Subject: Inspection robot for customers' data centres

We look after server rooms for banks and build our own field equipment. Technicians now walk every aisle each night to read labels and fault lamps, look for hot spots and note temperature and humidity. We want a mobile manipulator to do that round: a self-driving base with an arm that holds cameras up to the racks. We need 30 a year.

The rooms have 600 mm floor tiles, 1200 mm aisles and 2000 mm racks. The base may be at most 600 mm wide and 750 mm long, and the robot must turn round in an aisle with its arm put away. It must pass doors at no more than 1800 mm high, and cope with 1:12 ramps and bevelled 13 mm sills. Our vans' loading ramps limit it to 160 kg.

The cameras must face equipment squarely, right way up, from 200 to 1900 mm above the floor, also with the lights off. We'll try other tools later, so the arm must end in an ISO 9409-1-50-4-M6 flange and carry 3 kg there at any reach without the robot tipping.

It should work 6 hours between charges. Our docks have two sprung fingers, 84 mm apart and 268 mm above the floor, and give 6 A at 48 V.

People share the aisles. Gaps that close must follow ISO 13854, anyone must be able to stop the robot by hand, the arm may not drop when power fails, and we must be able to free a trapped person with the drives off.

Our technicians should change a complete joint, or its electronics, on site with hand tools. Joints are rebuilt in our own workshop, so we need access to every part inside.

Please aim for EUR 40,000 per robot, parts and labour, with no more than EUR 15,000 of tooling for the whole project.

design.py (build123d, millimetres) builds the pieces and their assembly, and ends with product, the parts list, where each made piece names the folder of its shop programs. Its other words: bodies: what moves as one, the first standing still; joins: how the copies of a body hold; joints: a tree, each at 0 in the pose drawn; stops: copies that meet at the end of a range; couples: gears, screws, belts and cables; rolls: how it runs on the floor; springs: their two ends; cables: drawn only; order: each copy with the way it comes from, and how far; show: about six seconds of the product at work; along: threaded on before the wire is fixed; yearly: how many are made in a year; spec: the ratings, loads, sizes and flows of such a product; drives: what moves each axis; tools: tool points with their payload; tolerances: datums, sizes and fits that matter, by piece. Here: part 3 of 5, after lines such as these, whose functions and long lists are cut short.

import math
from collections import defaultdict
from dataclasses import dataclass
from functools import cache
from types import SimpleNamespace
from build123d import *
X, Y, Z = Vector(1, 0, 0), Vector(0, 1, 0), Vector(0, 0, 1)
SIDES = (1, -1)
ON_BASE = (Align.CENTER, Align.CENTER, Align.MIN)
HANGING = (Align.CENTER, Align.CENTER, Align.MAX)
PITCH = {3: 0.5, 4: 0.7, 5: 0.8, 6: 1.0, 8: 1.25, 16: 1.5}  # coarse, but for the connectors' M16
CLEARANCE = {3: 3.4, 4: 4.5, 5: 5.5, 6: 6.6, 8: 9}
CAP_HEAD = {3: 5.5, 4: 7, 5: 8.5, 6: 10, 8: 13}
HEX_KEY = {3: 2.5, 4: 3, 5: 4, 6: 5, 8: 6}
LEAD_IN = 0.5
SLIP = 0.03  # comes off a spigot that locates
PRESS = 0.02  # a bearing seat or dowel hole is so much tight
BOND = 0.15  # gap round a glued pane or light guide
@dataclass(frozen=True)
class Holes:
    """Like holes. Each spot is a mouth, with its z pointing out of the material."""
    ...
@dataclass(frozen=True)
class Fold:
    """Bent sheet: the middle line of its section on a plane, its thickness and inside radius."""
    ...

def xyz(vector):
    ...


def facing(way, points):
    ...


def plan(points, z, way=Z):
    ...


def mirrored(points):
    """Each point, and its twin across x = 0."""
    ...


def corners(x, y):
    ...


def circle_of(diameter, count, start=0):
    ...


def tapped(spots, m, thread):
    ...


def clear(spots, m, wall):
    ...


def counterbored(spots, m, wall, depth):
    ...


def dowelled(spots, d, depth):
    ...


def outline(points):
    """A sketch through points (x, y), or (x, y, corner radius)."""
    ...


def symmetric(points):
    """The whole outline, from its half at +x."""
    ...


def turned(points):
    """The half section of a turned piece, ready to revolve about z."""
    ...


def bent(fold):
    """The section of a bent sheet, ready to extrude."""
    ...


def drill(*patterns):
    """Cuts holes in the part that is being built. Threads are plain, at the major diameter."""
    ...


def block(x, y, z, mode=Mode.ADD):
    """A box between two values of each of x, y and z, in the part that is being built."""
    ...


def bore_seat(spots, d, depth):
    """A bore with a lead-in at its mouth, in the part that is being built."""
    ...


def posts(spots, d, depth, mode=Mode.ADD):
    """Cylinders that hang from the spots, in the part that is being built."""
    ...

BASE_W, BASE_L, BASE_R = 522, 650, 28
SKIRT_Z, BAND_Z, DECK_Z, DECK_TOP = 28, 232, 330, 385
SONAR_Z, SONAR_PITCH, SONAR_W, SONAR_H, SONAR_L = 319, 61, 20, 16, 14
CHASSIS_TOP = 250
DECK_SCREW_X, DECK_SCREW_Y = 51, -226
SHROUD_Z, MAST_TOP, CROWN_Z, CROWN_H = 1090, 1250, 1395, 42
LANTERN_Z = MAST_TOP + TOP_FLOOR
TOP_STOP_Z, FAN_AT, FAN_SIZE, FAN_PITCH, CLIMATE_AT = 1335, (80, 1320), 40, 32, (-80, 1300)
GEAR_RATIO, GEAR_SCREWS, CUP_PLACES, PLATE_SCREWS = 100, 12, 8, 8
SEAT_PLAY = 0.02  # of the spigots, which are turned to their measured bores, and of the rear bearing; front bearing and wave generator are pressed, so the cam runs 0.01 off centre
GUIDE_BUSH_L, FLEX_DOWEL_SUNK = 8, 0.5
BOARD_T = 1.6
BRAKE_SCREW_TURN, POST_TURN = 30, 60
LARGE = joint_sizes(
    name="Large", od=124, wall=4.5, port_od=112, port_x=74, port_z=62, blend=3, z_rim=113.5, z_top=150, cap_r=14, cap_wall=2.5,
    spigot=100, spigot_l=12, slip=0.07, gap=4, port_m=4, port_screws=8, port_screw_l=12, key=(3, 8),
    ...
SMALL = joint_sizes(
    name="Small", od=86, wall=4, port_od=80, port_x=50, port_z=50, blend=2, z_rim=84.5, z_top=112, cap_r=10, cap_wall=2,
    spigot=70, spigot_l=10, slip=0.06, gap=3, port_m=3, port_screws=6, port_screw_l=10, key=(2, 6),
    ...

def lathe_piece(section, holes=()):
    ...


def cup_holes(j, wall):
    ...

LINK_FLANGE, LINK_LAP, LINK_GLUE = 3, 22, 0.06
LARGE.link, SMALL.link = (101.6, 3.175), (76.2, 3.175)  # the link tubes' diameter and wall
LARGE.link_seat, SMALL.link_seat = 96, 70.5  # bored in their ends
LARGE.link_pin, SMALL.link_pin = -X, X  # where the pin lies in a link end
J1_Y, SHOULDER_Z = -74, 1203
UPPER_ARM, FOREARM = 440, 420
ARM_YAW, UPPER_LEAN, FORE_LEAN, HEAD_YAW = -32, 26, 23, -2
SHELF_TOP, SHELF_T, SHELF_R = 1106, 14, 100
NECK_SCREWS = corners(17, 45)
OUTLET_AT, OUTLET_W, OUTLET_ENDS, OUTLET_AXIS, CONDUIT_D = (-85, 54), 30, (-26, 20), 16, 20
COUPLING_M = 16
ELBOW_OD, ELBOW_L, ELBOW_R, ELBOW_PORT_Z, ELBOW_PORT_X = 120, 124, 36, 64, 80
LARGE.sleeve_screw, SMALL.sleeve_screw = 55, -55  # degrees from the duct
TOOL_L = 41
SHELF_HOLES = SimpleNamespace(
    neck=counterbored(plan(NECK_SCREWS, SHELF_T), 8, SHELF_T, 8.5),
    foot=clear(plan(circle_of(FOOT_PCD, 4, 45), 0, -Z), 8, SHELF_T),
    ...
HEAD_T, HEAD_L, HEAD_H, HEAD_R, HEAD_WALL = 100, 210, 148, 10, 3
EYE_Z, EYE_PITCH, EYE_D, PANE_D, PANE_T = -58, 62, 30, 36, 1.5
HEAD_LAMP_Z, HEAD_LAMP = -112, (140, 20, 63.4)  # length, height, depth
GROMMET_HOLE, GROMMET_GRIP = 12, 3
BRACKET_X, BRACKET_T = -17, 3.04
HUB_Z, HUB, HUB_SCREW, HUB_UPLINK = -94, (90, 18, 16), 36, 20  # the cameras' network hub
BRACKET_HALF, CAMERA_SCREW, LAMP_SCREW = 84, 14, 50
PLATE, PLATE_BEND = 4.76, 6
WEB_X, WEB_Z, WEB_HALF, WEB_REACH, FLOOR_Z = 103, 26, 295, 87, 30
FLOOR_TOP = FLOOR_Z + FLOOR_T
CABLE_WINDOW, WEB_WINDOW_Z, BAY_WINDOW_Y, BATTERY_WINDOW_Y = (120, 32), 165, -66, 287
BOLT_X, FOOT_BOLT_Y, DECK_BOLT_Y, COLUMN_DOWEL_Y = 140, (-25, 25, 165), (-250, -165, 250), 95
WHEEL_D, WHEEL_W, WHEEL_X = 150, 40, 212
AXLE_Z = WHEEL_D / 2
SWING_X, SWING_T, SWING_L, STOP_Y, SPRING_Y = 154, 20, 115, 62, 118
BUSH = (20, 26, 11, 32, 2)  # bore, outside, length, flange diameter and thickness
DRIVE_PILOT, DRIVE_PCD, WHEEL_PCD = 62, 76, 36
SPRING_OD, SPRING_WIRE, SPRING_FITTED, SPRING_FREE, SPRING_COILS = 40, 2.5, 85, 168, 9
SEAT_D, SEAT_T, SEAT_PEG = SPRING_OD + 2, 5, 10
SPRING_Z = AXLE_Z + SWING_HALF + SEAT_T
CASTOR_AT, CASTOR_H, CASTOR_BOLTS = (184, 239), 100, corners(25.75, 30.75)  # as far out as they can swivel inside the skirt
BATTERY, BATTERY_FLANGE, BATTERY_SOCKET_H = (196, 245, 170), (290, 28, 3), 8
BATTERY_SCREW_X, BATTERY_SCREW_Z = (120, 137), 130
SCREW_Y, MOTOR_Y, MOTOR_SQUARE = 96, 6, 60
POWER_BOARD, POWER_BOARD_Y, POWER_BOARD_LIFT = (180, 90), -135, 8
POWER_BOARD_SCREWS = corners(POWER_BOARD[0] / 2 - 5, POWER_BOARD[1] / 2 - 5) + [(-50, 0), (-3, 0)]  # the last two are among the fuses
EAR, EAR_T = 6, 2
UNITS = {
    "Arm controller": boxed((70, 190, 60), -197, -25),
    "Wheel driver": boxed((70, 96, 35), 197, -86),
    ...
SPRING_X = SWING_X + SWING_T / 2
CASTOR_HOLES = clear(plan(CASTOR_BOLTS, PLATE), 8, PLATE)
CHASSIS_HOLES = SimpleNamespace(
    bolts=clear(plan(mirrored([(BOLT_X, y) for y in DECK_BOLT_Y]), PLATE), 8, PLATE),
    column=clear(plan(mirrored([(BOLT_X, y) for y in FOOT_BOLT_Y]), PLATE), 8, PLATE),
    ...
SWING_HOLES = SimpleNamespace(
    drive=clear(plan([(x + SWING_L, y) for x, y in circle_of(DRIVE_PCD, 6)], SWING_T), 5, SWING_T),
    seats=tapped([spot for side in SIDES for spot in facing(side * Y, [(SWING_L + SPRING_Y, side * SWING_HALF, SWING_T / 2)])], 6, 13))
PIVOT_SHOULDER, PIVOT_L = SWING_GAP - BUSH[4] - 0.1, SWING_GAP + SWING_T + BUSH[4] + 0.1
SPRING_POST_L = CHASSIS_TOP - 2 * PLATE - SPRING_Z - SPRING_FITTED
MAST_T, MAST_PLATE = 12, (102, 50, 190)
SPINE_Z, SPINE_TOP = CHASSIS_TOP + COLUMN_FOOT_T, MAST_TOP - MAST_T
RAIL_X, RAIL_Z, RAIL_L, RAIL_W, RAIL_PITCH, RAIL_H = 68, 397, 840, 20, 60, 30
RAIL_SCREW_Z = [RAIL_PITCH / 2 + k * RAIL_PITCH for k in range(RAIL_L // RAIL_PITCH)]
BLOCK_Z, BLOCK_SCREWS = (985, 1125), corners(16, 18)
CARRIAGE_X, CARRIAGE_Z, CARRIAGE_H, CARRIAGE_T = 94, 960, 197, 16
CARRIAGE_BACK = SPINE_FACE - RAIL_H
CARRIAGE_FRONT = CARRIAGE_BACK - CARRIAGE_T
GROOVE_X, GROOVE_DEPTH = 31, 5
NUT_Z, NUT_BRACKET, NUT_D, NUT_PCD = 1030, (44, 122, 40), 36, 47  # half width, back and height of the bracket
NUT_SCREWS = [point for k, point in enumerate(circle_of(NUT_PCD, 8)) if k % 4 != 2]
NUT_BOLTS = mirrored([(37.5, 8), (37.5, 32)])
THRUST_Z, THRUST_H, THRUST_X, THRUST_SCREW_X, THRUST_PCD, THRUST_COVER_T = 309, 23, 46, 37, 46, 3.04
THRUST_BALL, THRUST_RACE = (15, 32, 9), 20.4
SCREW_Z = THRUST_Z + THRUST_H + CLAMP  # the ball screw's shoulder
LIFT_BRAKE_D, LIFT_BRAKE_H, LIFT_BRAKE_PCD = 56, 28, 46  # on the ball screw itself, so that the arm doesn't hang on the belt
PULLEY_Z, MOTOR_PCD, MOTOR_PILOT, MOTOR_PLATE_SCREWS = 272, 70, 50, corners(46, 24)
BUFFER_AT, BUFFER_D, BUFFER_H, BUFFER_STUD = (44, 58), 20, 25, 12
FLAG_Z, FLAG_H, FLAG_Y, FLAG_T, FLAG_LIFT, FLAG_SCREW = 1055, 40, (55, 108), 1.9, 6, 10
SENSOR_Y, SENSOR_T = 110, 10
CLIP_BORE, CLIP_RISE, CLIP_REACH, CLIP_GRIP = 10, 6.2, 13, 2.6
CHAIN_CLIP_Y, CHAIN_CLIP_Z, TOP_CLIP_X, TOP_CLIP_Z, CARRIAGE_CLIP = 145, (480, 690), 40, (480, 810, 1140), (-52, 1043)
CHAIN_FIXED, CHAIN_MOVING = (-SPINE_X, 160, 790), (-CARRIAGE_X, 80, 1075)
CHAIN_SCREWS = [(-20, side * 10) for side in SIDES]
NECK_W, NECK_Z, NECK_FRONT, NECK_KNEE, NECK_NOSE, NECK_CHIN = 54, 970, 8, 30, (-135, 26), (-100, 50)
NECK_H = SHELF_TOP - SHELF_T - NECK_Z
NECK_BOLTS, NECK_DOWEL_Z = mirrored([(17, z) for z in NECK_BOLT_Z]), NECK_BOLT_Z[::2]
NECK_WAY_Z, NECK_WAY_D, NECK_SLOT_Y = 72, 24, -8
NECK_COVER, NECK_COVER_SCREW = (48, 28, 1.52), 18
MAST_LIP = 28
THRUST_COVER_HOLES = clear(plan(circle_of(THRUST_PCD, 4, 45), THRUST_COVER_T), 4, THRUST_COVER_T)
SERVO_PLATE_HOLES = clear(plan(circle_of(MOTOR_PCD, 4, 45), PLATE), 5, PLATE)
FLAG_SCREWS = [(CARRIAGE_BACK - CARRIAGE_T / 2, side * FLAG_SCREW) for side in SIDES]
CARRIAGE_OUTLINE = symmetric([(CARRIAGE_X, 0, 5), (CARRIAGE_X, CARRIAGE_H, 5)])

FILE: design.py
CARRIAGE_HOLES = SimpleNamespace(
    blocks=counterbored(plan([(side * RAIL_X + x, z + y - CARRIAGE_Z) for side in SIDES for z in BLOCK_Z for x, y in BLOCK_SCREWS], CARRIAGE_T), 5, CARRIAGE_T, 5.5),
    nut=counterbored(plan([(x, NUT_Z + z - CARRIAGE_Z) for x, z in NUT_BOLTS], CARRIAGE_T), 6, CARRIAGE_T, 7),
    neck=counterbored(plan([(x, NECK_Z + z - CARRIAGE_Z) for x, z in NECK_BOLTS], GROOVE_DEPTH, -Z), 6, CARRIAGE_T - GROOVE_DEPTH, 6.5),
    dowels=dowelled(plan([(0, NECK_Z + z - CARRIAGE_Z) for z in NECK_DOWEL_Z], CARRIAGE_T), 6 - PRESS, CARRIAGE_T - GROOVE_DEPTH + 2),
    clip=tapped(plan([(CARRIAGE_CLIP[0], CARRIAGE_CLIP[1] + CLIP_REACH - CARRIAGE_Z)], CARRIAGE_T), 4, 8),
    flag=tapped(facing(X, [(CARRIAGE_X, FLAG_Z + z - CARRIAGE_Z, CARRIAGE_T / 2) for y, z in FLAG_SCREWS]), 3, 8),
    chain=tapped(facing(-X, [(-CARRIAGE_X, CHAIN_MOVING[2] + z - CARRIAGE_Z, CARRIAGE_T / 2) for y, z in CHAIN_SCREWS]), 4, 9))


def make_carriage():
    """Lies on its back: y runs up the column, z toward the front."""
    with BuildPart() as plate:
        extrude(outline(CARRIAGE_OUTLINE), amount=CARRIAGE_T, dir=Z)
        block((-GROOVE_X, GROOVE_X), (0, CARRIAGE_H), (0, GROOVE_DEPTH), Mode.SUBTRACT)  # the baffle runs through here
        drill(*vars(CARRIAGE_HOLES).values())
    return plate.part


NUT_OUTLINE = symmetric([(NUT_BRACKET[0], CARRIAGE_BACK - SCREW_Y, 1), (NUT_BRACKET[0], NUT_BRACKET[1] - SCREW_Y, 8)])
NUT_HOLES = SimpleNamespace(
    nut=tapped(plan(NUT_SCREWS, 0, -Z), 6, 13),
    carriage=tapped(facing(-Y, [(x, CARRIAGE_BACK - SCREW_Y, z) for x, z in NUT_BOLTS]), 6, 14))


def make_nut_bracket():
    with BuildPart() as bracket:
        extrude(outline(NUT_OUTLINE), amount=NUT_BRACKET[2], dir=Z)
        bore_seat(plan([(0, 0)], 0, -Z), NUT_D, NUT_BRACKET[2])
        drill(*vars(NUT_HOLES).values())
    return bracket.part


NECK_OUTLINE = [(CARRIAGE_FRONT, 0, 1), (CARRIAGE_FRONT, NECK_WAY_Z - NECK_WAY_D / 2 - 2, 1), (NECK_SLOT_Y, NECK_WAY_Z - NECK_WAY_D / 2 - 2, 9), (NECK_SLOT_Y, NECK_WAY_Z + NECK_WAY_D / 2 + 2, 9),
                (CARRIAGE_FRONT, NECK_WAY_Z + NECK_WAY_D / 2 + 2, 1), (CARRIAGE_FRONT, NECK_H, 1), (NECK_NOSE[0], NECK_H, 1), (NECK_NOSE[0], NECK_H - NECK_NOSE[1], 4),
                (NECK_CHIN[0], NECK_H - NECK_NOSE[1], 9), (*NECK_CHIN, 6), (NECK_FRONT, NECK_KNEE, 10), (NECK_FRONT, 0, 3)]
NECK_HOLES = SimpleNamespace(
    carriage=tapped(facing(Y, [(x, CARRIAGE_FRONT, z) for x, z in NECK_BOLTS]), 6, 17),
    dowels=dowelled(facing(Y, [(0, CARRIAGE_FRONT, z) for z in NECK_DOWEL_Z]), 6, 13),
    shelf=tapped(plan([(x, J1_Y + y) for x, y in NECK_SCREWS], NECK_H), 8, 16),
    along=Holes(facing(-Y, [(0, NECK_CHIN[0], NECK_WAY_Z)]), NECK_WAY_D, NECK_SLOT_Y + 8 - NECK_CHIN[0]),
    cover=tapped(facing(-Y, mirrored([(NECK_COVER_SCREW, NECK_CHIN[0], NECK_WAY_Z)])), 3, 7),
    up=Holes(plan([(0, J1_Y)], NECK_H), NECK_WAY_D - 4, NECK_H - NECK_WAY_Z))


def make_neck():
    """Reaches through the column's slot and props the shelf; the arm's cable runs inside it."""
    with BuildPart() as neck:
        extrude(Plane.YZ * outline(NECK_OUTLINE), amount=NECK_W / 2, both=True)
        drill(*vars(NECK_HOLES).values())
    return neck.part


NECK_COVER_HOLES = clear(plan(mirrored([(NECK_COVER_SCREW, 0)]), NECK_COVER[2]), 3, NECK_COVER[2])


def make_neck_cover():
    """Closes the cable way in the neck's front."""
    with BuildPart() as cover:
        with BuildSketch():
            RectangleRounded(*NECK_COVER[:2], 3)
        extrude(amount=NECK_COVER[2])
        drill(NECK_COVER_HOLES)
    return cover.part


CHAIN_T, CHAIN_H = 1.9, 36
CHAIN_FOLD = Fold(Plane.XY, [(-CHAIN_T / 2, -28), (-CHAIN_T / 2, -CHAIN_T / 2), (-31, -CHAIN_T / 2)], CHAIN_T, 2)
CHAIN_HOLES = SimpleNamespace(
    screws=clear(facing(-X, [(-CHAIN_T, y, z) for y, z in CHAIN_SCREWS]), 4, CHAIN_T),
    links=clear(facing(-Y, [(x, -CHAIN_T, 0) for x in (-14, -24)]), 4, CHAIN_T))


def make_chain_bracket():
    with BuildPart() as bracket:
        extrude(bent(CHAIN_FOLD), amount=CHAIN_H / 2, both=True)
        drill(*vars(CHAIN_HOLES).values())
    return bracket.part


# ---------------------------------------------------------------- Bought parts, drawn simply
def female(m, spots, depth):
    return [{"male": False, "d": m, "pitch": PITCH[m], "from": xyz(spot.position), "to": xyz((spot * Pos(0, 0, -depth)).position)} for spot in spots]


def male(d, pitch, start, end):
    return [{"male": True, "d": d, "pitch": pitch, "from": (0, 0, start), "to": (0, 0, end)}]


def keyed_sockets(spots, d):
    """Round sockets with a key, in the bought part that is being built."""
    with BuildSketch() as groove:
        Circle(d / 2 + 1)
        Circle(d / 2, mode=Mode.SUBTRACT)
        with Locations((d / 2 + 1, 0)):
            Rectangle(1.5, 1.5)
    for spot in spots:
        extrude(spot * groove.sketch, amount=4, dir=-Plane(spot).z_dir, mode=Mode.SUBTRACT)


def ring(bore, od, low, high):
    return lathe_piece([(od, low, 0.2), (od, high, 0.2), (bore, high, 0.2), (bore, low, 0.2)])


def socket_screw(section, key, top, depth):
    with BuildPart() as screw:
        revolve(turned(section), Axis.Z)
        with BuildSketch(Plane.XY.offset(top)):
            RegularPolygon(key / 2, 6, major_radius=False)
        extrude(amount=-depth, mode=Mode.SUBTRACT)
    return screw.part


def make_cap_screw(m, length):
    return socket_screw([(0, -length), (m, -length, 0.4), (m, 0), (CAP_HEAD[m], 0), (CAP_HEAD[m], m, m / 10), (0, m)], HEX_KEY[m], m, 0.55 * m)


def make_button_screw(m, length):
    return socket_screw([(0, -length), (m, -length, 0.4), (m, 0), (1.9 * m, 0), (1.9 * m, 0.1 * m), (1.5 * m, 0.38 * m), (0.8 * m, 0.55 * m), (0, 0.55 * m)], 0.6 * m, 0.55 * m, 0.33 * m)


def make_sunk_screw(m, length):
    return socket_screw([(0, -length), (m, -length, 0.3), (m, -0.62 * m), (2.24 * m, 0), (0, 0)], 0.6 * m + 0.1, 0, 0.4 * m)


def make_tapping_screw(d, length):
    return socket_screw([(0, -length), (0.2 * d, -length), (d, 0.8 * d - length), (d, 0), (6.6, 0), (6.6, 1.7), (4.5, 2.9), (0, 2.9)], 2.4, 2.9, 1.5)


def make_set_screw(m, length):
    return socket_screw([(0, -length), (m, -length, 0.6), (m, 0), (0, 0)], m / 2, 0, 2)


def make_dowel(d, length):
    return lathe_piece([(0, 0), (d, 0, d / 10), (d, length, d / 10), (0, length)])


STANDOFF_STUD = {3: 6, 5: 8}


def make_standoff(m, length):
    with BuildPart() as post:
        with BuildSketch():
            RegularPolygon({3: 5.5, 5: 8}[m] / 2, 6, major_radius=False)
        extrude(amount=length)
        posts(plan([(0, 0)], 0), m, STANDOFF_STUD[m])
        posts(plan([(0, 0)], length), m, standoff_bore(length), Mode.SUBTRACT)
    return post.part


def standoff_bore(length):
    return min(length - 1, 12)


def make_large_washer():
    return ring(8.4, 24, 0, 2)


def make_bush():
    bore, od, length, flange, t = BUSH
    return lathe_piece([(flange, 0), (flange, t), (bore, t, LEAD_IN), (bore, t - length), (od, t - length, LEAD_IN), (od, 0)])


def make_inner_ring(ball, race):
    return ring(ball[0], race, 0, ball[2])


def make_outer_ring(ball, race):
    return lathe_piece([(ball[1], 0, 0.3), (ball[1], ball[2], 0.3), (race + 0.4, ball[2]), (race + 0.4, 0)])


def make_cross_outer(j):
    pitch, vee, (bore, od, width) = j.rollers[0], 0.707 * j.rollers[1], j.cross
    return lathe_piece([(pitch + 0.5, 0), (od, 0, 0.5), (od, width, 0.5), (pitch + 0.5, width), (pitch + 0.5, width / 2 + vee), (pitch + 0.5 + 2 * vee, width / 2), (pitch + 0.5, width / 2 - vee)])


def make_cross_inner(j):
    """The row of crossed rollers is drawn as a ridge on the inner ring."""
    pitch, vee, (bore, od, width) = j.rollers[0], 0.707 * j.rollers[1], j.cross
    return lathe_piece([(bore, 0, 0.5), (pitch - 0.5, 0), (pitch - 0.5, width / 2 - vee), (pitch, width / 2 - vee), (pitch + 2 * vee, width / 2), (pitch, width / 2 + vee),
                        (pitch - 0.5, width / 2 + vee), (pitch - 0.5, width), (bore, width, 0.5)])


def make_seal(bore, od, width):
    return lathe_piece([(od, 0), (od, width), (od - 1.4, width), (od - 1.4, 0.8), (bore + 2, 0.8), (bore + 1, width - 0.4), (bore, width - 0.8), (bore + 1.2, 0)])


def make_v_ring(j):
    """Its lip runs on the wave generator's face, z = 0, and keeps the grease out of the hollow shaft."""
    (od, width), bore = j.v_ring, 0.96 * j.tube[0]  # it is stretched on to the tube
    return lathe_piece([(bore, -width), (od - 1.5, -width), (od, -0.6 * width), (bore + 2.4, -0.5 * width), (od, -0.3), (od - 0.6, 0), (bore, -0.4 * width)])


def make_circular_spline(j):
    return lathe_piece([(j.gear_od, 0, 0.5), (j.gear_od, j.gear_w, 0.5), (1.002 * j.teeth_d, j.gear_w), (1.002 * j.teeth_d, 0)],
                       [clear(plan(circle_of(j.gear_pcd, GEAR_SCREWS, 180 / GEAR_SCREWS), j.gear_w), j.gear_m, j.gear_w)])


def make_flexspline(j):
    """z = 0 is the face of its boss; the fine teeth are drawn as a smooth band."""
    d, t, (boss, boss_t), end = 0.993 * j.teeth_d, 0.012 * j.teeth_d, j.cup_boss, j.cup_reach + j.gear_w
    return lathe_piece([(j.cup_bore, 0), (boss, 0), (boss, t / 2), (d - 8 * t, t / 2), (d - t, 4 * t), (d - t, j.cup_reach - t), (d, j.cup_reach), (d, end), (d - 3 * t, end),
                        (d - 3 * t, 4.5 * t), (d - 9 * t, 1.5 * t), (boss, 1.5 * t), (boss, boss_t), (j.cup_bore, boss_t)], cup_holes(j, boss_t))


def on_flat(j, section, height):
    """A turned part whose bore has the motor shaft's flat, up to this height."""
    with BuildPart() as part:
        revolve(turned(section), Axis.Z)
        block((j.ball[0] / 2 - j.flat + 0.02, j.ball[0] / 2 + 0.5), (-0.22 * j.ball[0], 0.22 * j.ball[0]), (0, height))
    return part.part


def make_wave_generator(j):
    """Bored N6 to order for the hollow shaft, so that the press holds the gear's thrust; its hub bears on the front motor bearing."""
    od, balls, top, hub = 0.95 * j.teeth_d, 0.82 * j.teeth_d, j.gear_w - 0.3, j.z_flange - 1 - j.z_gear
    gap, bore = 0.056 * j.teeth_d, j.ball[0] - PRESS
    return on_flat(j, [(bore, 0), (od, 0), (od, top), (balls + gap, top), (balls + gap, top - 2), (balls - gap, top - 2), (balls - gap, top), (j.in_seal[0], top), (j.in_seal[0], hub, 0.4), (bore, hub)], top)


def make_stator(j):
    """The laminated stack, with the windings' heads at both ends."""
    (bore, od), head = j.stator, j.stator[1] - 2 * j.rim
    low, high = -j.winding, j.stack + j.winding
    with BuildPart() as stator:
        revolve(turned([(bore, 0), (bore + 3, 0), (bore + 3, low, 1.5), (head, low, 1.5), (head, 0), (od, 0), (od, j.stack, 0.3), (head, j.stack), (head, high, 1.5), (bore + 3, high, 1.5), (bore + 3, j.stack), (bore, j.stack)]), Axis.Z)
        with PolarLocations(bore / 2, 18):  # the slots' mouths
            Box(2, 1.5, j.stack, align=ON_BASE, mode=Mode.SUBTRACT)
    return stator.part


def make_rotor(j):
    return ring(j.rotor_bore, j.stator[0] - 1.2, 0, j.stack)


def brake_posts(j):
    return plan(circle_of(j.brake_pcd, 3, POST_TURN), j.brake_h)


def make_brake(j):
    with BuildPart() as body:
        revolve(turned([(j.brake_od, 0), (j.brake_od, 2.5), (j.brake_od - 2, 2.5), (j.brake_od - 2, 4.5), (j.brake_od, 4.5), (j.brake_od, j.brake_h, 0.4), (j.brake_hub + 0.6, j.brake_h), (j.brake_hub + 0.6, 0)]), Axis.Z)
        posts(plan(circle_of(j.brake_pcd, 3, BRAKE_SCREW_TURN), j.brake_h), CLEARANCE[3], j.brake_h, Mode.SUBTRACT)
        posts(brake_posts(j), 3, STANDOFF_STUD[3] + 1, Mode.SUBTRACT)
    return body.part


def make_brake_hub(j):
    return on_flat(j, [(j.ball[0] + 0.05, 0), (j.in_seal[0], 0), (j.brake_hub, 1), (j.brake_hub, j.brake_h - 0.8), (j.ball[0] + 0.05, j.brake_h - 0.8)], j.brake_h - 0.8)


def make_motor_ring(j):
    """z = 0 is the motor shaft's end; the output's ring runs in its recess."""
    low, top = j.z_brake + j.brake_h + 0.3 - j.z_shaft, j.z_rings - j.z_shaft
    return lathe_piece([(j.ball[0] + 0.05, low), (j.rings[1], low), (j.rings[1], top), (j.rings[0] + 1, top), (j.rings[0] + 1, 0), (j.ball[0] + 0.05, 0)])


def make_output_ring(j):
    return ring(j.ring_seat + SEAT_PLAY, j.rings[0], -j.ring_t, 0)


def make_guide_bush(j):
    return ring(*j.guide_bush, -GUIDE_BUSH_L, 0)


DRIVE_NOSE, WHEEL_FACE, WHEEL_WEB = 50, 57, 8  # from the drive's shoulder
DRIVE_SCREWS, HUB_SCREWS = plan(circle_of(DRIVE_PCD, 6), 0), plan(circle_of(WHEEL_PCD, 6), WHEEL_FACE)

DRIVE_SOCKET = Plane((0, 45, -24), z_dir=Y).location


def make_wheel_drive_case():
    with BuildPart() as case:
        revolve(turned([(0, -44), (90, -44, 3), (90, 0, 0.5), (DRIVE_PILOT - SLIP, 0), (DRIVE_PILOT - SLIP, DRIVE_NOSE, 1), (50.2, DRIVE_NOSE), (50.2, DRIVE_NOSE - 12), (0, DRIVE_NOSE - 12)]), Axis.Z)
        posts(DRIVE_SCREWS, 5, 12, Mode.SUBTRACT)
        keyed_sockets([DRIVE_SOCKET], 14)
    return case.part


def make_wheel_drive_output():
    with BuildPart() as output:
        revolve(turned([(0, DRIVE_NOSE - 11.9), (50, DRIVE_NOSE - 11.9), (50, WHEEL_FACE, 0.5), (20, WHEEL_FACE), (20, WHEEL_FACE + 4, 0.5), (0, WHEEL_FACE + 4)]), Axis.Z)
        posts(HUB_SCREWS, 5, 10, Mode.SUBTRACT)
    return output.part


WHEEL_IN = WHEEL_X - WHEEL_W / 2 - SWING_X
WHEEL_HOLES = clear(plan(circle_of(WHEEL_PCD, 6), WHEEL_FACE + WHEEL_WEB), 5, WHEEL_WEB)


def make_wheel_centre():
    out = WHEEL_IN + WHEEL_W
    return lathe_piece([(126, WHEEL_IN), (126, out), (112, out), (106, WHEEL_FACE + WHEEL_WEB), (20.05, WHEEL_FACE + WHEEL_WEB), (20.05, WHEEL_FACE, 0.5), (114, WHEEL_FACE, 3), (114, WHEEL_IN)], [WHEEL_HOLES])


def make_wheel_tyre():
    return lathe_piece([(126, WHEEL_IN), (WHEEL_D, WHEEL_IN, 3), (WHEEL_D, WHEEL_IN + WHEEL_W, 3), (126, WHEEL_IN + WHEEL_W)])


CASTOR_D, CASTOR_TRAIL, CASTOR_PLATE_T, CASTOR_RACE = 75, 20, 2.5, 11.5
CASTOR_AXLE = Plane((0, CASTOR_TRAIL, CASTOR_D / 2 - CASTOR_H), z_dir=X)


def make_castor_plate():
    with BuildPart() as plate:
        with BuildSketch():
            RectangleRounded(67, 77, 6)
            with Locations(*CASTOR_BOLTS):
                Circle(4.1, mode=Mode.SUBTRACT)
        extrude(amount=-CASTOR_PLATE_T)
        revolve(turned([(0, 0), (50, 0), (50, 0.1 - CASTOR_RACE), (8, 0.1 - CASTOR_RACE), (8, -14.1), (14, -14.1), (14, -17), (0, -17)]), Axis.Z)  # race and king pin
    return plate.part


def make_castor_fork():
    low = CASTOR_AXLE.origin.Z - 11
    with BuildPart() as fork:
        extrude(Plane.YZ * outline([(-25, -CASTOR_RACE), (25, -CASTOR_RACE), (CASTOR_TRAIL + 12, low, 9), (CASTOR_TRAIL - 8, low, 9), (-25, -20)]), amount=18.5, both=True)
        block((-16, 16), (-CASTOR_D, CASTOR_D), (-14, -CASTOR_H), Mode.SUBTRACT)
        posts(plan([(0, 0)], 0), 8.2, 16, Mode.SUBTRACT)
        posts([CASTOR_AXLE.offset(19).location], 8, 38)  # its riveted axle
    return fork.part


def make_castor_wheel():
    with BuildPart() as wheel:
        revolve(CASTOR_AXLE.location * turned([(8.2, -15.8), (18, -15.8), (18, -5), (52, -5), (56, -12.5), (CASTOR_D, -12.5, 3), (CASTOR_D, 12.5, 3), (56, 12.5), (52, 5), (18, 5), (18, 15.8), (8.2, 15.8)]), Axis(CASTOR_AXLE.origin, X))
    return wheel.part


BATTERY_SCREWS = facing(Y, mirrored([(x, BATTERY_FLANGE[2], BATTERY_SCREW_Z - FLOOR_TOP) for x in BATTERY_SCREW_X]))


def make_battery():
    """A rack pack with a flange and a handle on its rear face, y = 0; it slides in on the floor plate."""
    (width, length, height), (span, tall, t) = BATTERY, BATTERY_FLANGE
    with BuildPart() as pack:
        block((-width / 2, width / 2), (-length, 0), (0, height))
        with Locations((0, t / 2, BATTERY_SCREWS[0].position.Z)):
            Box(span, t, tall)
        block((-40, 40), (-20, 0), (0, height + BATTERY_SOCKET_H))
        block((-55, 55), (0, 22), (138, 146))
        block((-47, 47), (0, 16), (138, 146), Mode.SUBTRACT)
        posts(BATTERY_SCREWS, CLEARANCE[4], t, Mode.SUBTRACT)
    return pack.part


def make_edge_trim():
    """A rubber channel round a cable window in the chassis; the plate lies from z = 0 down."""
    (length, width), lip = CABLE_WINDOW, 1.5
    with BuildPart() as trim:
        with BuildSketch(Plane.XY, Plane.XY.offset(-PLATE - lip)):
            SlotOverall(length + 7, width + 7)
        extrude(amount=lip)
        for grow, mode in ((0, Mode.ADD), (-2 * lip, Mode.SUBTRACT)):
            with BuildSketch(Plane.XY.offset(lip)):
                SlotOverall(length + grow, width + grow)
            extrude(amount=-PLATE - 2 * lip, mode=mode)
    return trim.part


def make_grommet():
    """Pushed in by its cone; the plate lies in its groove, from z = 0 up."""
    od, bore, lip = GROMMET_HOLE + 4, GROMMET_HOLE - 4, 2
    return lathe_piece([(bore, -lip, 0.8), (od, -lip, 1), (od, 0), (GROMMET_HOLE, 0), (GROMMET_HOLE, GROMMET_GRIP), (GROMMET_HOLE + 1.4, GROMMET_GRIP), (GROMMET_HOLE - 1, GROMMET_GRIP + lip), (bore, GROMMET_GRIP + lip, 0.8)])


def make_cable_clip():
    with BuildPart() as clip:
        with BuildSketch(Plane.XZ):
            with Locations((0, CLIP_RISE)):
                Circle(CLIP_RISE)
            Rectangle(CLIP_REACH + 5, CLIP_GRIP, align=Align.MIN)
            with Locations((0, CLIP_RISE)):
                Circle(CLIP_BORE / 2, mode=Mode.SUBTRACT)
        extrude(amount=5, both=True)
        posts(plan([(CLIP_REACH, 0)], CLIP_GRIP), 4.4, CLIP_GRIP, Mode.SUBTRACT)
    return clip.part


SOCKET_H = 6


def make_unit(name):
    """A finned case with a row of sockets along its top; the scanner has its drum instead."""
    unit = UNITS[name]
    width, length, height = unit.size
    with BuildPart() as case:
        if name == "Laser scanner":
            Box(width, length, 16, align=ON_BASE)
            Cylinder(length / 2 - 2, height, align=ON_BASE)
        else:
            Box(width, length, height, align=ON_BASE)
            with Locations(*[(side * width / 2, 0, height / 2 + 2) for side in SIDES]):
                with Locations(*[(0, 0, k * height / 5) for k in (-1, 0, 1)]):
                    Box(8, length, height / 10, mode=Mode.SUBTRACT)
            Box(16, length - 10, height + SOCKET_H, align=ON_BASE)
        Box(width, length + 4 * EAR, EAR_T, align=ON_BASE)
        posts(plan(unit.ears, EAR_T), CLEARANCE[4], EAR_T, Mode.SUBTRACT)
    return case.part


def make_sonar():
    with BuildPart() as sonar:
        Box(SONAR_W - 2 * BOND, SONAR_H - 2 * BOND, SONAR_L + 4, align=HANGING)
        Cylinder(5.5, 1, align=HANGING, mode=Mode.SUBTRACT)
    return sonar.part


DROP_SENSOR = (30, 14, 26)  # width, depth, and how far it hangs under its screws
DROP_SCREWS = facing(-Y, mirrored([((BATTERY_SCREW_X[1] - BATTERY_SCREW_X[0]) / 2, -3, 0)]))


def make_drop_sensor():
    """Looks down at the floor ahead of a front castor, for a lifted tile."""
    width, depth, low = DROP_SENSOR
    with BuildPart() as sensor:
        block((-width / 2, width / 2), (-3, 0), (-low, 6))
        block((-width / 2, width / 2), (-depth, 0), (-low, -7))
        posts(plan(mirrored([(6, -depth / 2)]), -low, -Z), 7, 1, Mode.SUBTRACT)
        posts(DROP_SCREWS, CLEARANCE[4], 3, Mode.SUBTRACT)
    return sensor.part


PANEL_THREAD_L, SHORT_SWITCH = 14, 26
ARM_CONNECTOR, CAMERA_COUPLING = (23, 38), (SHELF_T + OUTLET_AXIS + 6, 26)  # how far each reaches up and down, with its plugs


def make_arm_connector():
    up, down = ARM_CONNECTOR
    return lathe_piece([(0, -up), (22, -up, 1), (22, 0), (28, 0), (28, 3), (18, 3), (18, down - 10), (13, down), (0, down)])


def make_camera_coupling():
    up, down = CAMERA_COUPLING
    return lathe_piece([(0, -up), (14, -up, 1), (14, 2 - SHELF_T), (COUPLING_M, 2 - SHELF_T, 0.8), (COUPLING_M, 0), (19, 0), (19, 3), (14, 3), (14, down - 8), (8, down), (0, down)])

def short_switch():
    return [(0, -SHORT_SWITCH), (21, -SHORT_SWITCH), (21, -PANEL_THREAD_L), (22, -PANEL_THREAD_L), (22, 0), (29.5, 0), (29.5, 8, 1)]


def make_reset_button():
    return lathe_piece([*short_switch(), (20, 8), (20, 10, 1), (0, 10)])


def make_release_key():
    with BuildPart() as switch:
        revolve(turned([*short_switch(), (0, 8)]), Axis.Z)
        block((-4, 4), (-1.1, 1.1), (-4, 8), Mode.SUBTRACT)
    return switch.part


def make_stop_button():
    return lathe_piece([(0, -47), (21, -47), (21, -PANEL_THREAD_L), (22, -PANEL_THREAD_L), (22, 0), (29.5, 0), (29.5, 11, 1), (16, 11), (16, 20), (40, 20), (40, 32), (34, 37), (20, 39), (0, 39)])


def make_isolator():
    with BuildPart() as switch:
        revolve(turned([(0, -44), (21, -44), (21, -PANEL_THREAD_L), (22, -PANEL_THREAD_L), (22, 0), (30, 0), (30, 10, 1), (0, 10)]), Axis.Z)
        Box(28, 7, 24, align=ON_BASE)
    return switch.part


def make_panel_nut():
    with BuildPart() as nut:
        with BuildSketch():
            RegularPolygon(13.5, 8, major_radius=False)
            Circle(11, mode=Mode.SUBTRACT)
        extrude(amount=-6)
    return nut.part


def make_nut(m):
    """With a nylon insert."""
    hexagon, height = {3: (2.4, 4), 4: (3.2, 5), 6: (5.2, 7), 8: (6.8, 9.2)}[m]
    with BuildPart() as nut:
        with BuildSketch():
            RegularPolygon(CAP_HEAD[m] / 2, 6, major_radius=False)
        extrude(amount=hexagon)
        Cylinder(0.45 * CAP_HEAD[m], height, align=ON_BASE)
        Hole(m / 2)
    return nut.part


RAIL_SEAT = 9  # metal under the rail's screws


def rail_section(grow):
    flank, waist = RAIL_W / 2 + grow, 7.3 + grow
    return outline(symmetric([(flank, -grow), (flank, 6 + grow), (waist, 9), (waist, 12), (flank, 14.5 - grow), (flank, 17.5 + grow)]))


def make_rail():
    """Runs along y from 0, on z = 0."""
    with BuildPart() as rail:
        extrude(Plane.XZ * rail_section(0), amount=RAIL_L, dir=Y)
        drill(Holes(plan([(0, y) for y in RAIL_SCREW_Z], 17.5), 6, 18, head=(9.5, 17.5 - RAIL_SEAT)))
    return rail.part


def make_rail_block():
    with BuildPart() as runner:
        block((-22, 22), (-25.25, 25.25), (4.6, RAIL_H))
        block((-21.5, 21.5), (-38.75, 38.75), (4.6, RAIL_H - 1))
        extrude(Plane.XZ * rail_section(0.03), amount=40, both=True, mode=Mode.SUBTRACT)
        posts(plan(BLOCK_SCREWS, RAIL_H), 5, 6.5, Mode.SUBTRACT)
    return runner.part


SCREW_L, SCREW_JOURNAL, SCREW_END, SCREW_DRIVE = SPINE_TOP - SCREW_Z, 30, 30, 12
SERVO_SHAFT, SERVO_L, KEY_Z, KEY_L = 14, 150, PULLEY_Z + 6, 16
BRAKE_KEY_Z, BRAKE_STUB = MAST_TOP + 4, 24
CRANK_KEY, CRANK_STUB, CRANK_HOLE = 6, 12, 10  # a hexagon key through the crown turns the screw by hand, against both brakes
KEY_W = {SCREW_DRIVE: 4, SERVO_SHAFT: 5}


def keyway(d, z):
    """In a shaft of the part that is being built, toward +y."""
    block((-KEY_W[d] / 2, KEY_W[d] / 2), (d / 2 - 0.6 * KEY_W[d], d), (z, z + KEY_L), Mode.SUBTRACT)


def make_key(d):
    with BuildPart() as key:
        block((-KEY_W[d] / 2, KEY_W[d] / 2), (d / 2 - 0.6 * KEY_W[d], d / 2 + 0.4 * KEY_W[d]), (0, KEY_L))
    return key.part


def make_ball_screw():
    d, end, step, top = THRUST_BALL[0], -SCREW_JOURNAL - SCREW_END, SCREW_L + MAST_T, SCREW_L + MAST_T + BRAKE_STUB + CRANK_STUB
    with BuildPart() as screw:
        revolve(turned([(0, end), (SCREW_DRIVE, end, 0.5), (SCREW_DRIVE, -SCREW_JOURNAL), (d, -SCREW_JOURNAL, 0.5), (d, 0), (19.9, 0), (19.9, SCREW_L), (d, SCREW_L),
                        (d, step, 0.5), (SCREW_DRIVE, step), (SCREW_DRIVE, top, 0.5), (0, top)]), Axis.Z)
        for z in (KEY_Z, BRAKE_KEY_Z):
            keyway(SCREW_DRIVE, z - SCREW_Z)
        with BuildSketch(Plane.XY.offset(top)):
            RegularPolygon(CRANK_KEY / 2, 6, major_radius=False)
        extrude(amount=2 - CRANK_STUB, mode=Mode.SUBTRACT)
    return screw.part


LIFT_BRAKE_HUB, LIFT_BRAKE_SCREWS = 22, plan(circle_of(LIFT_BRAKE_PCD, 3, 90), LIFT_BRAKE_H)


def make_lift_brake():
    """Its pilot sits in the mast plate; the friction disc slides on the hub's splines."""
    d, bore, pilot = LIFT_BRAKE_D, LIFT_BRAKE_HUB + 0.6, MAST_LIP - SLIP
    return lathe_piece([(pilot, -1.5, 0.3), (pilot, 0), (d, 0), (d, 3), (d - 2, 3), (d - 2, 7), (d, 7), (d, LIFT_BRAKE_H, 0.5), (bore, LIFT_BRAKE_H), (bore, -1.5)], [clear(LIFT_BRAKE_SCREWS, 4, LIFT_BRAKE_H)])


def make_lift_brake_hub():
    key = KEY_W[SCREW_DRIVE]
    with BuildPart() as hub:
        add(ring(SCREW_DRIVE - PRESS, LIFT_BRAKE_HUB, 0, BRAKE_STUB - 1))
        block((-key / 2, key / 2), (0, SCREW_DRIVE / 2 + 0.45 * key), (0, BRAKE_STUB), Mode.SUBTRACT)
    return hub.part


def make_ball_nut():
    with BuildPart() as nut:
        revolve(turned([(20, -10), (58, -10), (58, 0), (NUT_D - 0.02, 0), (NUT_D - 0.02, 44, 1), (20, 44)]), Axis.Z)
        Box(60, 44, 100, mode=Mode.INTERSECT)
        posts(plan(NUT_SCREWS, 0), CLEARANCE[6], 10, Mode.SUBTRACT)
    return nut.part


def make_lock_nut():
    with BuildPart() as nut:
        revolve(turned([(THRUST_BALL[0], 0), (20, 0), (25, -1.5), (25, -8), (THRUST_BALL[0], -8)]), Axis.Z)
        with PolarLocations(12.5, 4):
            Box(4, 4, 20, mode=Mode.SUBTRACT)
    return nut.part


SERVO_SCREWS = plan(circle_of(MOTOR_PCD, 4, 45), 0)
SERVO_SOCKET = Plane((0, -MOTOR_SQUARE / 2, -66), z_dir=-Y).location


def make_servo_case():
    with BuildPart() as case:
        Box(MOTOR_SQUARE, MOTOR_SQUARE, SERVO_L, align=HANGING)
        chamfer(case.edges().filter_by(Axis.Z), 2)
        Cylinder(MOTOR_PILOT / 2, 3, align=ON_BASE)
        posts(plan([(0, 0)], 3), SERVO_SHAFT + 0.1, 23, Mode.SUBTRACT)
        posts(SERVO_SCREWS, 5, 10, Mode.SUBTRACT)
        keyed_sockets([SERVO_SOCKET], 16)
    return case.part


def make_servo_shaft():
    with BuildPart() as shaft:
        revolve(turned([(0, -19.9), (SERVO_SHAFT, -19.9), (SERVO_SHAFT, 32, 0.5), (0, 32)]), Axis.Z)
        keyway(SERVO_SHAFT, KEY_Z - SPINE_Z)
    return shaft.part


PULLEY_OD, PULLEY_TEETH, BELT_W, BELT_T, BELT_Z = 37.05, 24, 15, 1.74, 10.5
PULLEY_SCREW = Plane((13.5, 0, 4), z_dir=X).location


def make_pulley(bore):
    with BuildPart() as pulley:
        revolve(turned([(bore, 0), (27, 0), (27, 8), (42, 8), (42, 9.5), (PULLEY_OD, 9.5), (PULLEY_OD, 26.5), (42, 26.5), (42, 28), (bore, 28)]), Axis.Z)
        with Locations((0, 0, 9.5)):
            with PolarLocations(PULLEY_OD / 2 - 0.6, PULLEY_TEETH, 180 / PULLEY_TEETH):
                Cylinder(1.55, 17, align=ON_BASE, mode=Mode.SUBTRACT)
        block((-KEY_W[bore] / 2, KEY_W[bore] / 2), (0, bore / 2 + 0.45 * KEY_W[bore]), (0, 28), Mode.SUBTRACT)
        posts([PULLEY_SCREW], 5, 10, Mode.SUBTRACT)
    return pulley.part


def make_belt():
    with BuildPart() as belt:
        with BuildSketch():
            SlotCenterToCenter(SCREW_Y - MOTOR_Y, PULLEY_OD + 2 * BELT_T, rotation=90)
            SlotCenterToCenter(SCREW_Y - MOTOR_Y, PULLEY_OD, rotation=90, mode=Mode.SUBTRACT)
        extrude(amount=BELT_W)
    return belt.part


def make_buffer():
    return lathe_piece([(0, -BUFFER_STUD), (6, -BUFFER_STUD), (6, 0), (BUFFER_D, 0), (BUFFER_D, BUFFER_H, 2), (0, BUFFER_H)])


LIMIT_SCREWS = plan([(10, side * 5) for side in SIDES], SENSOR_T)


def make_limit_sensor():
    with BuildPart() as sensor:
        block((-14, 16), (-9, 9), (0, SENSOR_T))
        posts(LIMIT_SCREWS, CLEARANCE[3], SENSOR_T, Mode.SUBTRACT)
    return sensor.part


VENT_THREADS = plan(corners(FAN_PITCH / 2, FAN_PITCH / 2), 0, -Z)


FAN_T, FAN_GUARD_T = 10, 1.5


def make_fan():
    with BuildPart() as fan:
        with BuildSketch():
            RectangleRounded(FAN_SIZE, FAN_SIZE, 3)
            Circle(FAN_SIZE / 2 - 1.2, mode=Mode.SUBTRACT)
            Circle(10)
            with PolarLocations(14.5, 7):
                Rectangle(10, 2)
        extrude(amount=FAN_T)
        posts(VENT_THREADS, CLEARANCE[3], FAN_T, Mode.SUBTRACT)
    return fan.part


def make_fan_guard():
    with BuildPart() as guard:
        with BuildSketch():
            RectangleRounded(FAN_SIZE, FAN_SIZE, 3)
            with GridLocations(0, 6, 1, 5):
                Rectangle(26, 4.5, mode=Mode.SUBTRACT)
        extrude(amount=FAN_GUARD_T)
        posts(VENT_THREADS, CLEARANCE[3], FAN_GUARD_T, Mode.SUBTRACT)
    return guard.part


def make_climate_sensor():
    """Its tip stands out in the room's air, away from the lamps' warmth."""
    return lathe_piece([(0, -PANEL_THREAD_L), (22, -PANEL_THREAD_L), (22, 0), (28, 0), (28, 5, 1), (12, 5), (12, 45, 2), (0, 45)])


CAMERAS = {"Text camera": (50, 46, 32), "Night camera": (42, 36, 28), "Thermal camera": (38, 42, 24)}  # side and length of the body, diameter of the lens
CAMERA_THREADS = plan(mirrored([(CAMERA_SCREW, 0)]), 0, -Z)
LAMP_THREADS = plan(mirrored([(LAMP_SCREW, 0)]), 0, -Z)


def make_camera(name):
    side, length, lens = CAMERAS[name]
    reach = HEAD_T / 2 - HEAD_WALL - 1 - BRACKET_X
    with BuildPart() as camera:
        with BuildSketch():
            RectangleRounded(side, side, 4)
        extrude(amount=length)
        revolve(turned([(0, length), (lens, length), (lens, reach), (lens - 4, reach), (lens - 10, reach - 3), (0, reach - 2)]), Axis.Z)
        posts(CAMERA_THREADS, 3, 7, Mode.SUBTRACT)
        keyed_sockets(plan([(0, 0)], 0, -Z), 7)
    return camera.part


def make_head_lamp():
    length, height, depth = HEAD_LAMP
    with BuildPart() as lamp:
        Box(length - 20, height - 6, depth, align=ON_BASE)
        with Locations((0, 0, depth)):
            Box(length, height, 14, align=HANGING)
        posts(LAMP_THREADS, 3, 7, Mode.SUBTRACT)
        keyed_sockets(plan([(0, 0)], 0, -Z), 7)
    return lamp.part


HUB_THREADS = plan(mirrored([(HUB_SCREW, 0)]), 0, -Z)


def make_camera_hub():
    with BuildPart() as hub:
        Box(*HUB, align=ON_BASE)
        posts(HUB_THREADS, 3, 7, Mode.SUBTRACT)
        keyed_sockets([*facing(-Y, [(x, -HUB[1] / 2, HUB[2] / 2) for x in (0, HUB_UPLINK)]), *(Plane((side * HUB[0] / 2, 0, HUB[2] / 2), z_dir=side * X).location for side in SIDES)], 7)
    return hub.part


def make_pane():
    return lathe_piece([(0, 0), (PANE_D, 0), (PANE_D, PANE_T), (0, PANE_T)])


def frame(origin, x_dir, z_dir):
    return Plane(origin, x_dir=x_dir, z_dir=z_dir).location


OUTWARD = Vector(math.cos(math.radians(ARM_YAW)), math.sin(math.radians(ARM_YAW)), 0)
ACROSS = OUTWARD.cross(Z)  # along J2 and J3, toward their caps
UP_ARM = OUTWARD * math.sin(math.radians(UPPER_LEAN)) + Z * math.cos(math.radians(UPPER_LEAN))
DOWN_ARM = OUTWARD * math.sin(math.radians(FORE_LEAN)) - Z * math.cos(math.radians(FORE_LEAN))
LARGE_STEP, SMALL_STEP = (j.port_x + j.gap + j.port_z for j in (LARGE, SMALL))  # from one module's middle to the next
J1 = Vector(0, J1_Y, SHOULDER_Z)
J2 = J1 + ACROSS * LARGE_STEP
J3 = J2 + UP_ARM * UPPER_ARM
ELBOW_FACE = J3 - ACROSS * (LARGE.port_z + LARGE.gap)
ELBOW = ELBOW_FACE - ACROSS * ELBOW_PORT_Z
J4 = ELBOW + DOWN_ARM * FOREARM
J5 = J4 + ACROSS * SMALL_STEP
J6 = J5 + OUTWARD * SMALL_STEP
FLANGE = J6 - Z * (SMALL.port_z + SMALL.gap + TOOL_L)
LOOK = Vector(math.cos(math.radians(HEAD_YAW)), math.sin(math.radians(HEAD_YAW)), 0)


def module(name, size, middle, cap_way, port_way, clock, housing_on, output_on):
    """clock: the direction of the output flange's x, which is that of the socket it sits in."""
    origin = middle - cap_way * size.port_z
    return SimpleNamespace(name=name, j=size, axis=cap_way, origin=origin, at=frame(origin, port_way, cap_way), out=frame(origin, clock, cap_way), housing=housing_on, output=output_on, rotor=f"{name} rotor")


MODULES = [
    module("J1", LARGE, J1, Z, ACROSS, X, "shoulder", "carriage"),
    module("J2", LARGE, J2, ACROSS, UP_ARM, Z, "upper arm", "shoulder"),
    module("J3", LARGE, J3, ACROSS, -UP_ARM, DOWN_ARM, "upper arm", "forearm"),
    module("J4", SMALL, J4, -ACROSS, -DOWN_ARM, -OUTWARD, "forearm", "wrist 1"),
    module("J5", SMALL, J5, -OUTWARD, -ACROSS, Z, "wrist 1", "wrist 2"),
    module("J6", SMALL, J6, Z, -OUTWARD, LOOK, "wrist 2", "head")]
SHELF = Pos(0, J1_Y, SHELF_TOP - SHELF_T)
ARM_FOOT = Pos(0, J1_Y, SHELF_TOP)
OUTLET = ARM_FOOT * Pos(*OUTLET_AT)
COUPLING_AT = SHELF * SHELF_HOLES.coupling.spots[0]
ELBOW_AT = frame(ELBOW_FACE, DOWN_ARM, -ACROSS)
UPPER_AT = frame(J2 + UP_ARM * (LARGE.port_x + LINK_FLANGE), ACROSS.cross(UP_ARM), UP_ARM)
FORE_AT = frame(ELBOW + DOWN_ARM * (ELBOW_PORT_X + LINK_FLANGE), ACROSS.cross(DOWN_ARM), DOWN_ARM)
TOOL_AT = frame(FLANGE + Z * TOOL_L, LOOK, -Z)
HEAD_AT = frame(FLANGE, LOOK, Z)
FRONT = Pos(0, -BASE_L / 2, BAND_Z)
REAR = Rot(0, 0, 180) * FRONT
DECK, LANTERN = Pos(0, 0, DECK_Z), Pos(0, 0, LANTERN_Z)
FRONT_STOP = Pos(0, DECK_SCREW_Y, DECK_TOP)


# ---------------------------------------------------------------- Where each piece sits, and the order of assembly
PLACES, BODIES, JOINS = defaultdict(list), defaultdict(list), []


def placed(name, part):
    return [place * part for place in PLACES[name]]


class Bench:
    """The steps at one work place: the main line, or a group that is built aside."""

    def __init__(self, name, body):
        self.name, self.body, self.steps = name, body, []

    def copy(self, name, place, body=None):
        PLACES[name].append(place)
        BODIES[body or self.body].append(f"{name}-{len(PLACES[name])}")
        return BODIES[body or self.body][-1]

    def step(self, copies, way, travel):
        """way: the side that it comes from, or a list of moves from its place outward."""
        moves = {"path": [xyz(move) for move in way]} if isinstance(way, list) else {"from": xyz(way), "travel": travel}
        self.steps.append({"put": copies, **moves} if self.steps else {"put": copies})
        return copies

    def wind(self, name, place):
        """A soft band that is worked into its place."""
        self.steps.append({"put": [self.copy(name, place)], "in_place": "wound"})

    def put(self, name, place, way=Z, travel=60, body=None, **joins):
        """joins: the way it is joined, and the copy that it is joined to."""
        copy = self.step([self.copy(name, place, body)], way, travel)[0]
        JOINS.extend([copy, other, how] for how, other in joins.items())
        return copy

    def unit(self, parts, way=Z, travel=60):
        """The parts of one bought unit, each as name, place and body."""
        return self.step([self.copy(*part) for part in parts], way, travel)

    def screws(self, name, seats, place=Location(), travel=40, body=None):
        """One step for all that are driven the same way. Screws in tapped holes get medium threadlocker, which the joins don't list"""
        ways = defaultdict(list)
        for seat in seats:
            ways[tuple(xyz(Plane(place * seat).z_dir))].append(self.copy(name, place * seat, body))
        return [copy for way, copies in ways.items() for copy in self.step(copies, way, travel)]

    def add(self, group, way=Z, travel=60):
        self.step([f"@{group.name}"], way, travel)
        self.steps.insert(-1, {"group": group.name, "steps": group.steps})


def ball_bearing(bench, name, place, fixed, turning, way, travel):
    return bench.unit([(f"{name} outer ring", place, fixed), (f"{name} inner ring", place, turning)], way, travel)


HANDS = {"right": 1, "left": -1}
CASTORS = {f"{end} {hand} castor": (side * CASTOR_AT[0], along * CASTOR_AT[1], CASTOR_H) for end, along in (("front", -1), ("rear", 1)) for hand, side in HANDS.items()}


def half_turn(side):
    return Rot(0, 0, 90 - 90 * side)


def fit_chassis(line):
    floor = line.put("Floor plate", Pos(0, 0, FLOOR_Z))
    webs = {side: line.put("Web", half_turn(side) * Pos(WEB_X, 0, WEB_Z), side * X, weld=floor) for side in SIDES}
    for side in SIDES:
        line.put("Swing stop", frame((side * (WEB_X + PLATE), STOP_Y, AXLE_Z), Y, side * X), side * X, weld=webs[side])
        for along in SIDES:
            line.put("Castor bracket", half_turn(side) * Pos(CASTOR_AT[0], along * CASTOR_AT[1], CASTOR_H), side * X, 120, weld=webs[side])
    for name, at in CASTORS.items():
        line.unit([("Castor plate", Pos(at)), ("Castor fork", Pos(at), name), ("Castor wheel", Pos(at), f"{name} wheel")], -Z, 100)
        line.screws("Cap screw M8x20", plan(CASTOR_BOLTS, -CASTOR_PLATE_T, -Z), Pos(at), 110)
        line.screws("Nut M8", CASTOR_HOLES.seats, Pos(at), 20)
    for side in SIDES:
        line.wind("Edge trim", frame((side * (WEB_X + PLATE), 0, WEB_WINDOW_Z), Y, side * X))


def fit_wheel(line, hand, side):
    out, swing = side * X, f"{hand} swing"
    arm_at, drive_at = frame((side * SWING_X, -SWING_L, AXLE_Z), Y, out), frame((side * SWING_X, 0, AXLE_Z), side * Y, out)
    pivot_at = frame((side * (WEB_X + PLATE), -SWING_L, AXLE_Z), Y, out)
    spring_at = Pos(side * SPRING_X, SPRING_Y, SPRING_Z)
    line.put("Pivot", pivot_at, out, 120)
    line.screws("Cap screw M8x20", plan([(0, 0)], -PLATE, -Z), pivot_at)
    bench = Bench(f"{hand} wheel unit", swing)
    arm = bench.put("Swing arm", arm_at)
    for place in plan([(0, 0)], SWING_T) + plan([(0, 0)], 0, -Z):
        bench.put("Bush", arm_at * place, Plane(arm_at * place).z_dir, 20, press=arm)
    bench.unit([("Wheel drive case", drive_at), ("Wheel drive output", drive_at, f"{hand} wheel")], -out, 80)
    bench.screws("Cap screw M5x30", SWING_HOLES.drive.seats, arm_at)
    bench.put("Spring seat", spring_at * Pos(0, 0, -SEAT_T))
    bench.screws("Cap screw M6x25", plan([(0, 0)], SEAT_PEG), spring_at)
    bench.put("Wheel spring", spring_at, body="base")
    bench.put("Spring post", spring_at * Pos(0, 0, SPRING_FITTED + SPRING_POST_L) * Rot(180, 0, 0), body="base")
    line.add(bench, out, 160)
    line.screws("Cap screw M6x16", plan([(side * SPRING_X, SPRING_Y)], CHASSIS_TOP - PLATE))
    line.put("Large washer", pivot_at * Pos(0, 0, PIVOT_L), out)
    line.screws("Cap screw M8x16", plan([(0, 0)], PIVOT_L + 2), pivot_at)
    line.unit([(name, drive_at, f"{hand} wheel") for name in ("Wheel centre", "Tyre")], out)
    line.screws("Cap screw M5x16", WHEEL_HOLES.seats, drive_at, body=f"{hand} wheel")


BATTERY_AT = Pos(0, WEB_HALF, FLOOR_TOP)
DROP_SENSORS_AT = [Pos(side * sum(BATTERY_SCREW_X) / 2, -WEB_HALF, BATTERY_SCREW_Z) for side in SIDES]
POWER_BOARD_AT = Pos(0, POWER_BOARD_Y, CHASSIS_TOP + POWER_BOARD_LIFT)


def fit_unit(line, name, way, travel):
    line.put(UNITS[name].like or name, UNITS[name].place, way, travel)
    line.screws("Cap screw M4x6", plan(UNITS[name].ears, EAR_T), UNITS[name].place, 80)


def nuts_under_flange(line, places):
    for side in SIDES:
        line.screws("Nut M8", plan([(side * BOLT_X, y) for y in places], CHASSIS_TOP - 2 * PLATE, -Z), travel=20)


def fit_electrics(line):
    plate_at = Pos(0, 0, CHASSIS_TOP - PLATE)
    plate = line.put("Chassis plate", plate_at)
    line.screws("Cap screw M8x20", CHASSIS_HOLES.bolts.seats, plate_at)
    nuts_under_flange(line, DECK_BOLT_Y)
    for y in (BAY_WINDOW_Y, BATTERY_WINDOW_Y):
        line.wind("Edge trim", Pos(0, y, CHASSIS_TOP))
    for spot in CHASSIS_HOLES.dowels.spots:
        line.put("Dowel 8x20", Pos(0, 0, -PLATE) * plate_at * spot, press=plate)
    for name in UNITS:
        if name != "Computer":
            fit_unit(line, name, Z, 80)
    line.screws(f"Standoff M3x{POWER_BOARD_LIFT}", plan(POWER_BOARD_SCREWS, -POWER_BOARD_LIFT), POWER_BOARD_AT)
    line.put("Power board", POWER_BOARD_AT)
    line.screws("Cap screw M3x6", plan(POWER_BOARD_SCREWS, BOARD_T), POWER_BOARD_AT)


def fit_bays(line):
    fit_unit(line, "Computer", -Y, 240)
    line.put("Battery", BATTERY_AT, Y, 280)
    line.screws("Cap screw M4x8", BATTERY_SCREWS, BATTERY_AT)
    for place in DROP_SENSORS_AT:
        line.put("Drop sensor", place, -Y)
        line.screws("Cap screw M4x8", DROP_SCREWS, place)


def fit_clip(bench, place, body=None):
    bench.put("Cable clip", place, Plane(place).z_dir, 20, body)
    bench.screws("Cap screw M4x8", plan([(CLIP_REACH, 0)], CLIP_GRIP), place, body=body)


def fit_pulley(bench, name, bore, y, way, body):
    at = Pos(0, y, PULLEY_Z)
    bench.put(f"Key {KEY_W[bore]}x{KEY_L}", Pos(0, y, KEY_Z), Y, 30, body)
    bench.put(name, at, way, 40, body)
    bench.screws("Set screw M5x6", facing(X, [(bore / 2 + 6, 0, PULLEY_SCREW.position.Z)]), at, body=body)


def ball_screw_group():
    bench = Bench("ball screw", "base")
    block_at, shoulder, nut_at = (Pos(0, SCREW_Y, z) for z in (THRUST_Z, SCREW_Z, NUT_Z))
    bench.unit([("Ball screw", shoulder, "ball screw"), ("Ball nut", nut_at, "carriage")])
    bench.put("Nut bracket", nut_at, Z, 240, "carriage")
    bench.screws("Cap screw M6x20", plan(NUT_SCREWS, -10, -Z), nut_at, body="carriage")
    thrust = Bench("thrust bearing", "base")
    thrust.put("Thrust block", block_at)
    for k in (2, 1):
        ball_bearing(thrust, "Thrust bearing", shoulder * Pos(0, 0, -k * THRUST_BALL[2]), "base", "ball screw", Z, 40)
    thrust.put("Thrust cover", shoulder)
    thrust.screws("Cap screw M4x10", THRUST_COVER_HOLES.seats, shoulder)
    bench.add(thrust, -Z, 80)
    bench.put("Lock nut", Pos(0, SCREW_Y, SCREW_Z - 2 * THRUST_BALL[2]), -Z, 60, "ball screw")
    fit_pulley(bench, "Screw pulley", SCREW_DRIVE, SCREW_Y, -Z, "ball screw")
    return bench


def servo_group():
    bench, at = Bench("lift motor", "base"), Pos(0, MOTOR_Y, SPINE_Z)
    bench.unit([("Servo case", at), ("Servo shaft", at, "servo")])
    bench.put("Servo plate", at)
    bench.screws("Cap screw M5x12", SERVO_PLATE_HOLES.seats, at)
    fit_pulley(bench, "Motor pulley", SERVO_SHAFT, MOTOR_Y, Z, "servo")
    return bench


LIFT_BRAKE_AT = Pos(0, SCREW_Y, MAST_TOP)
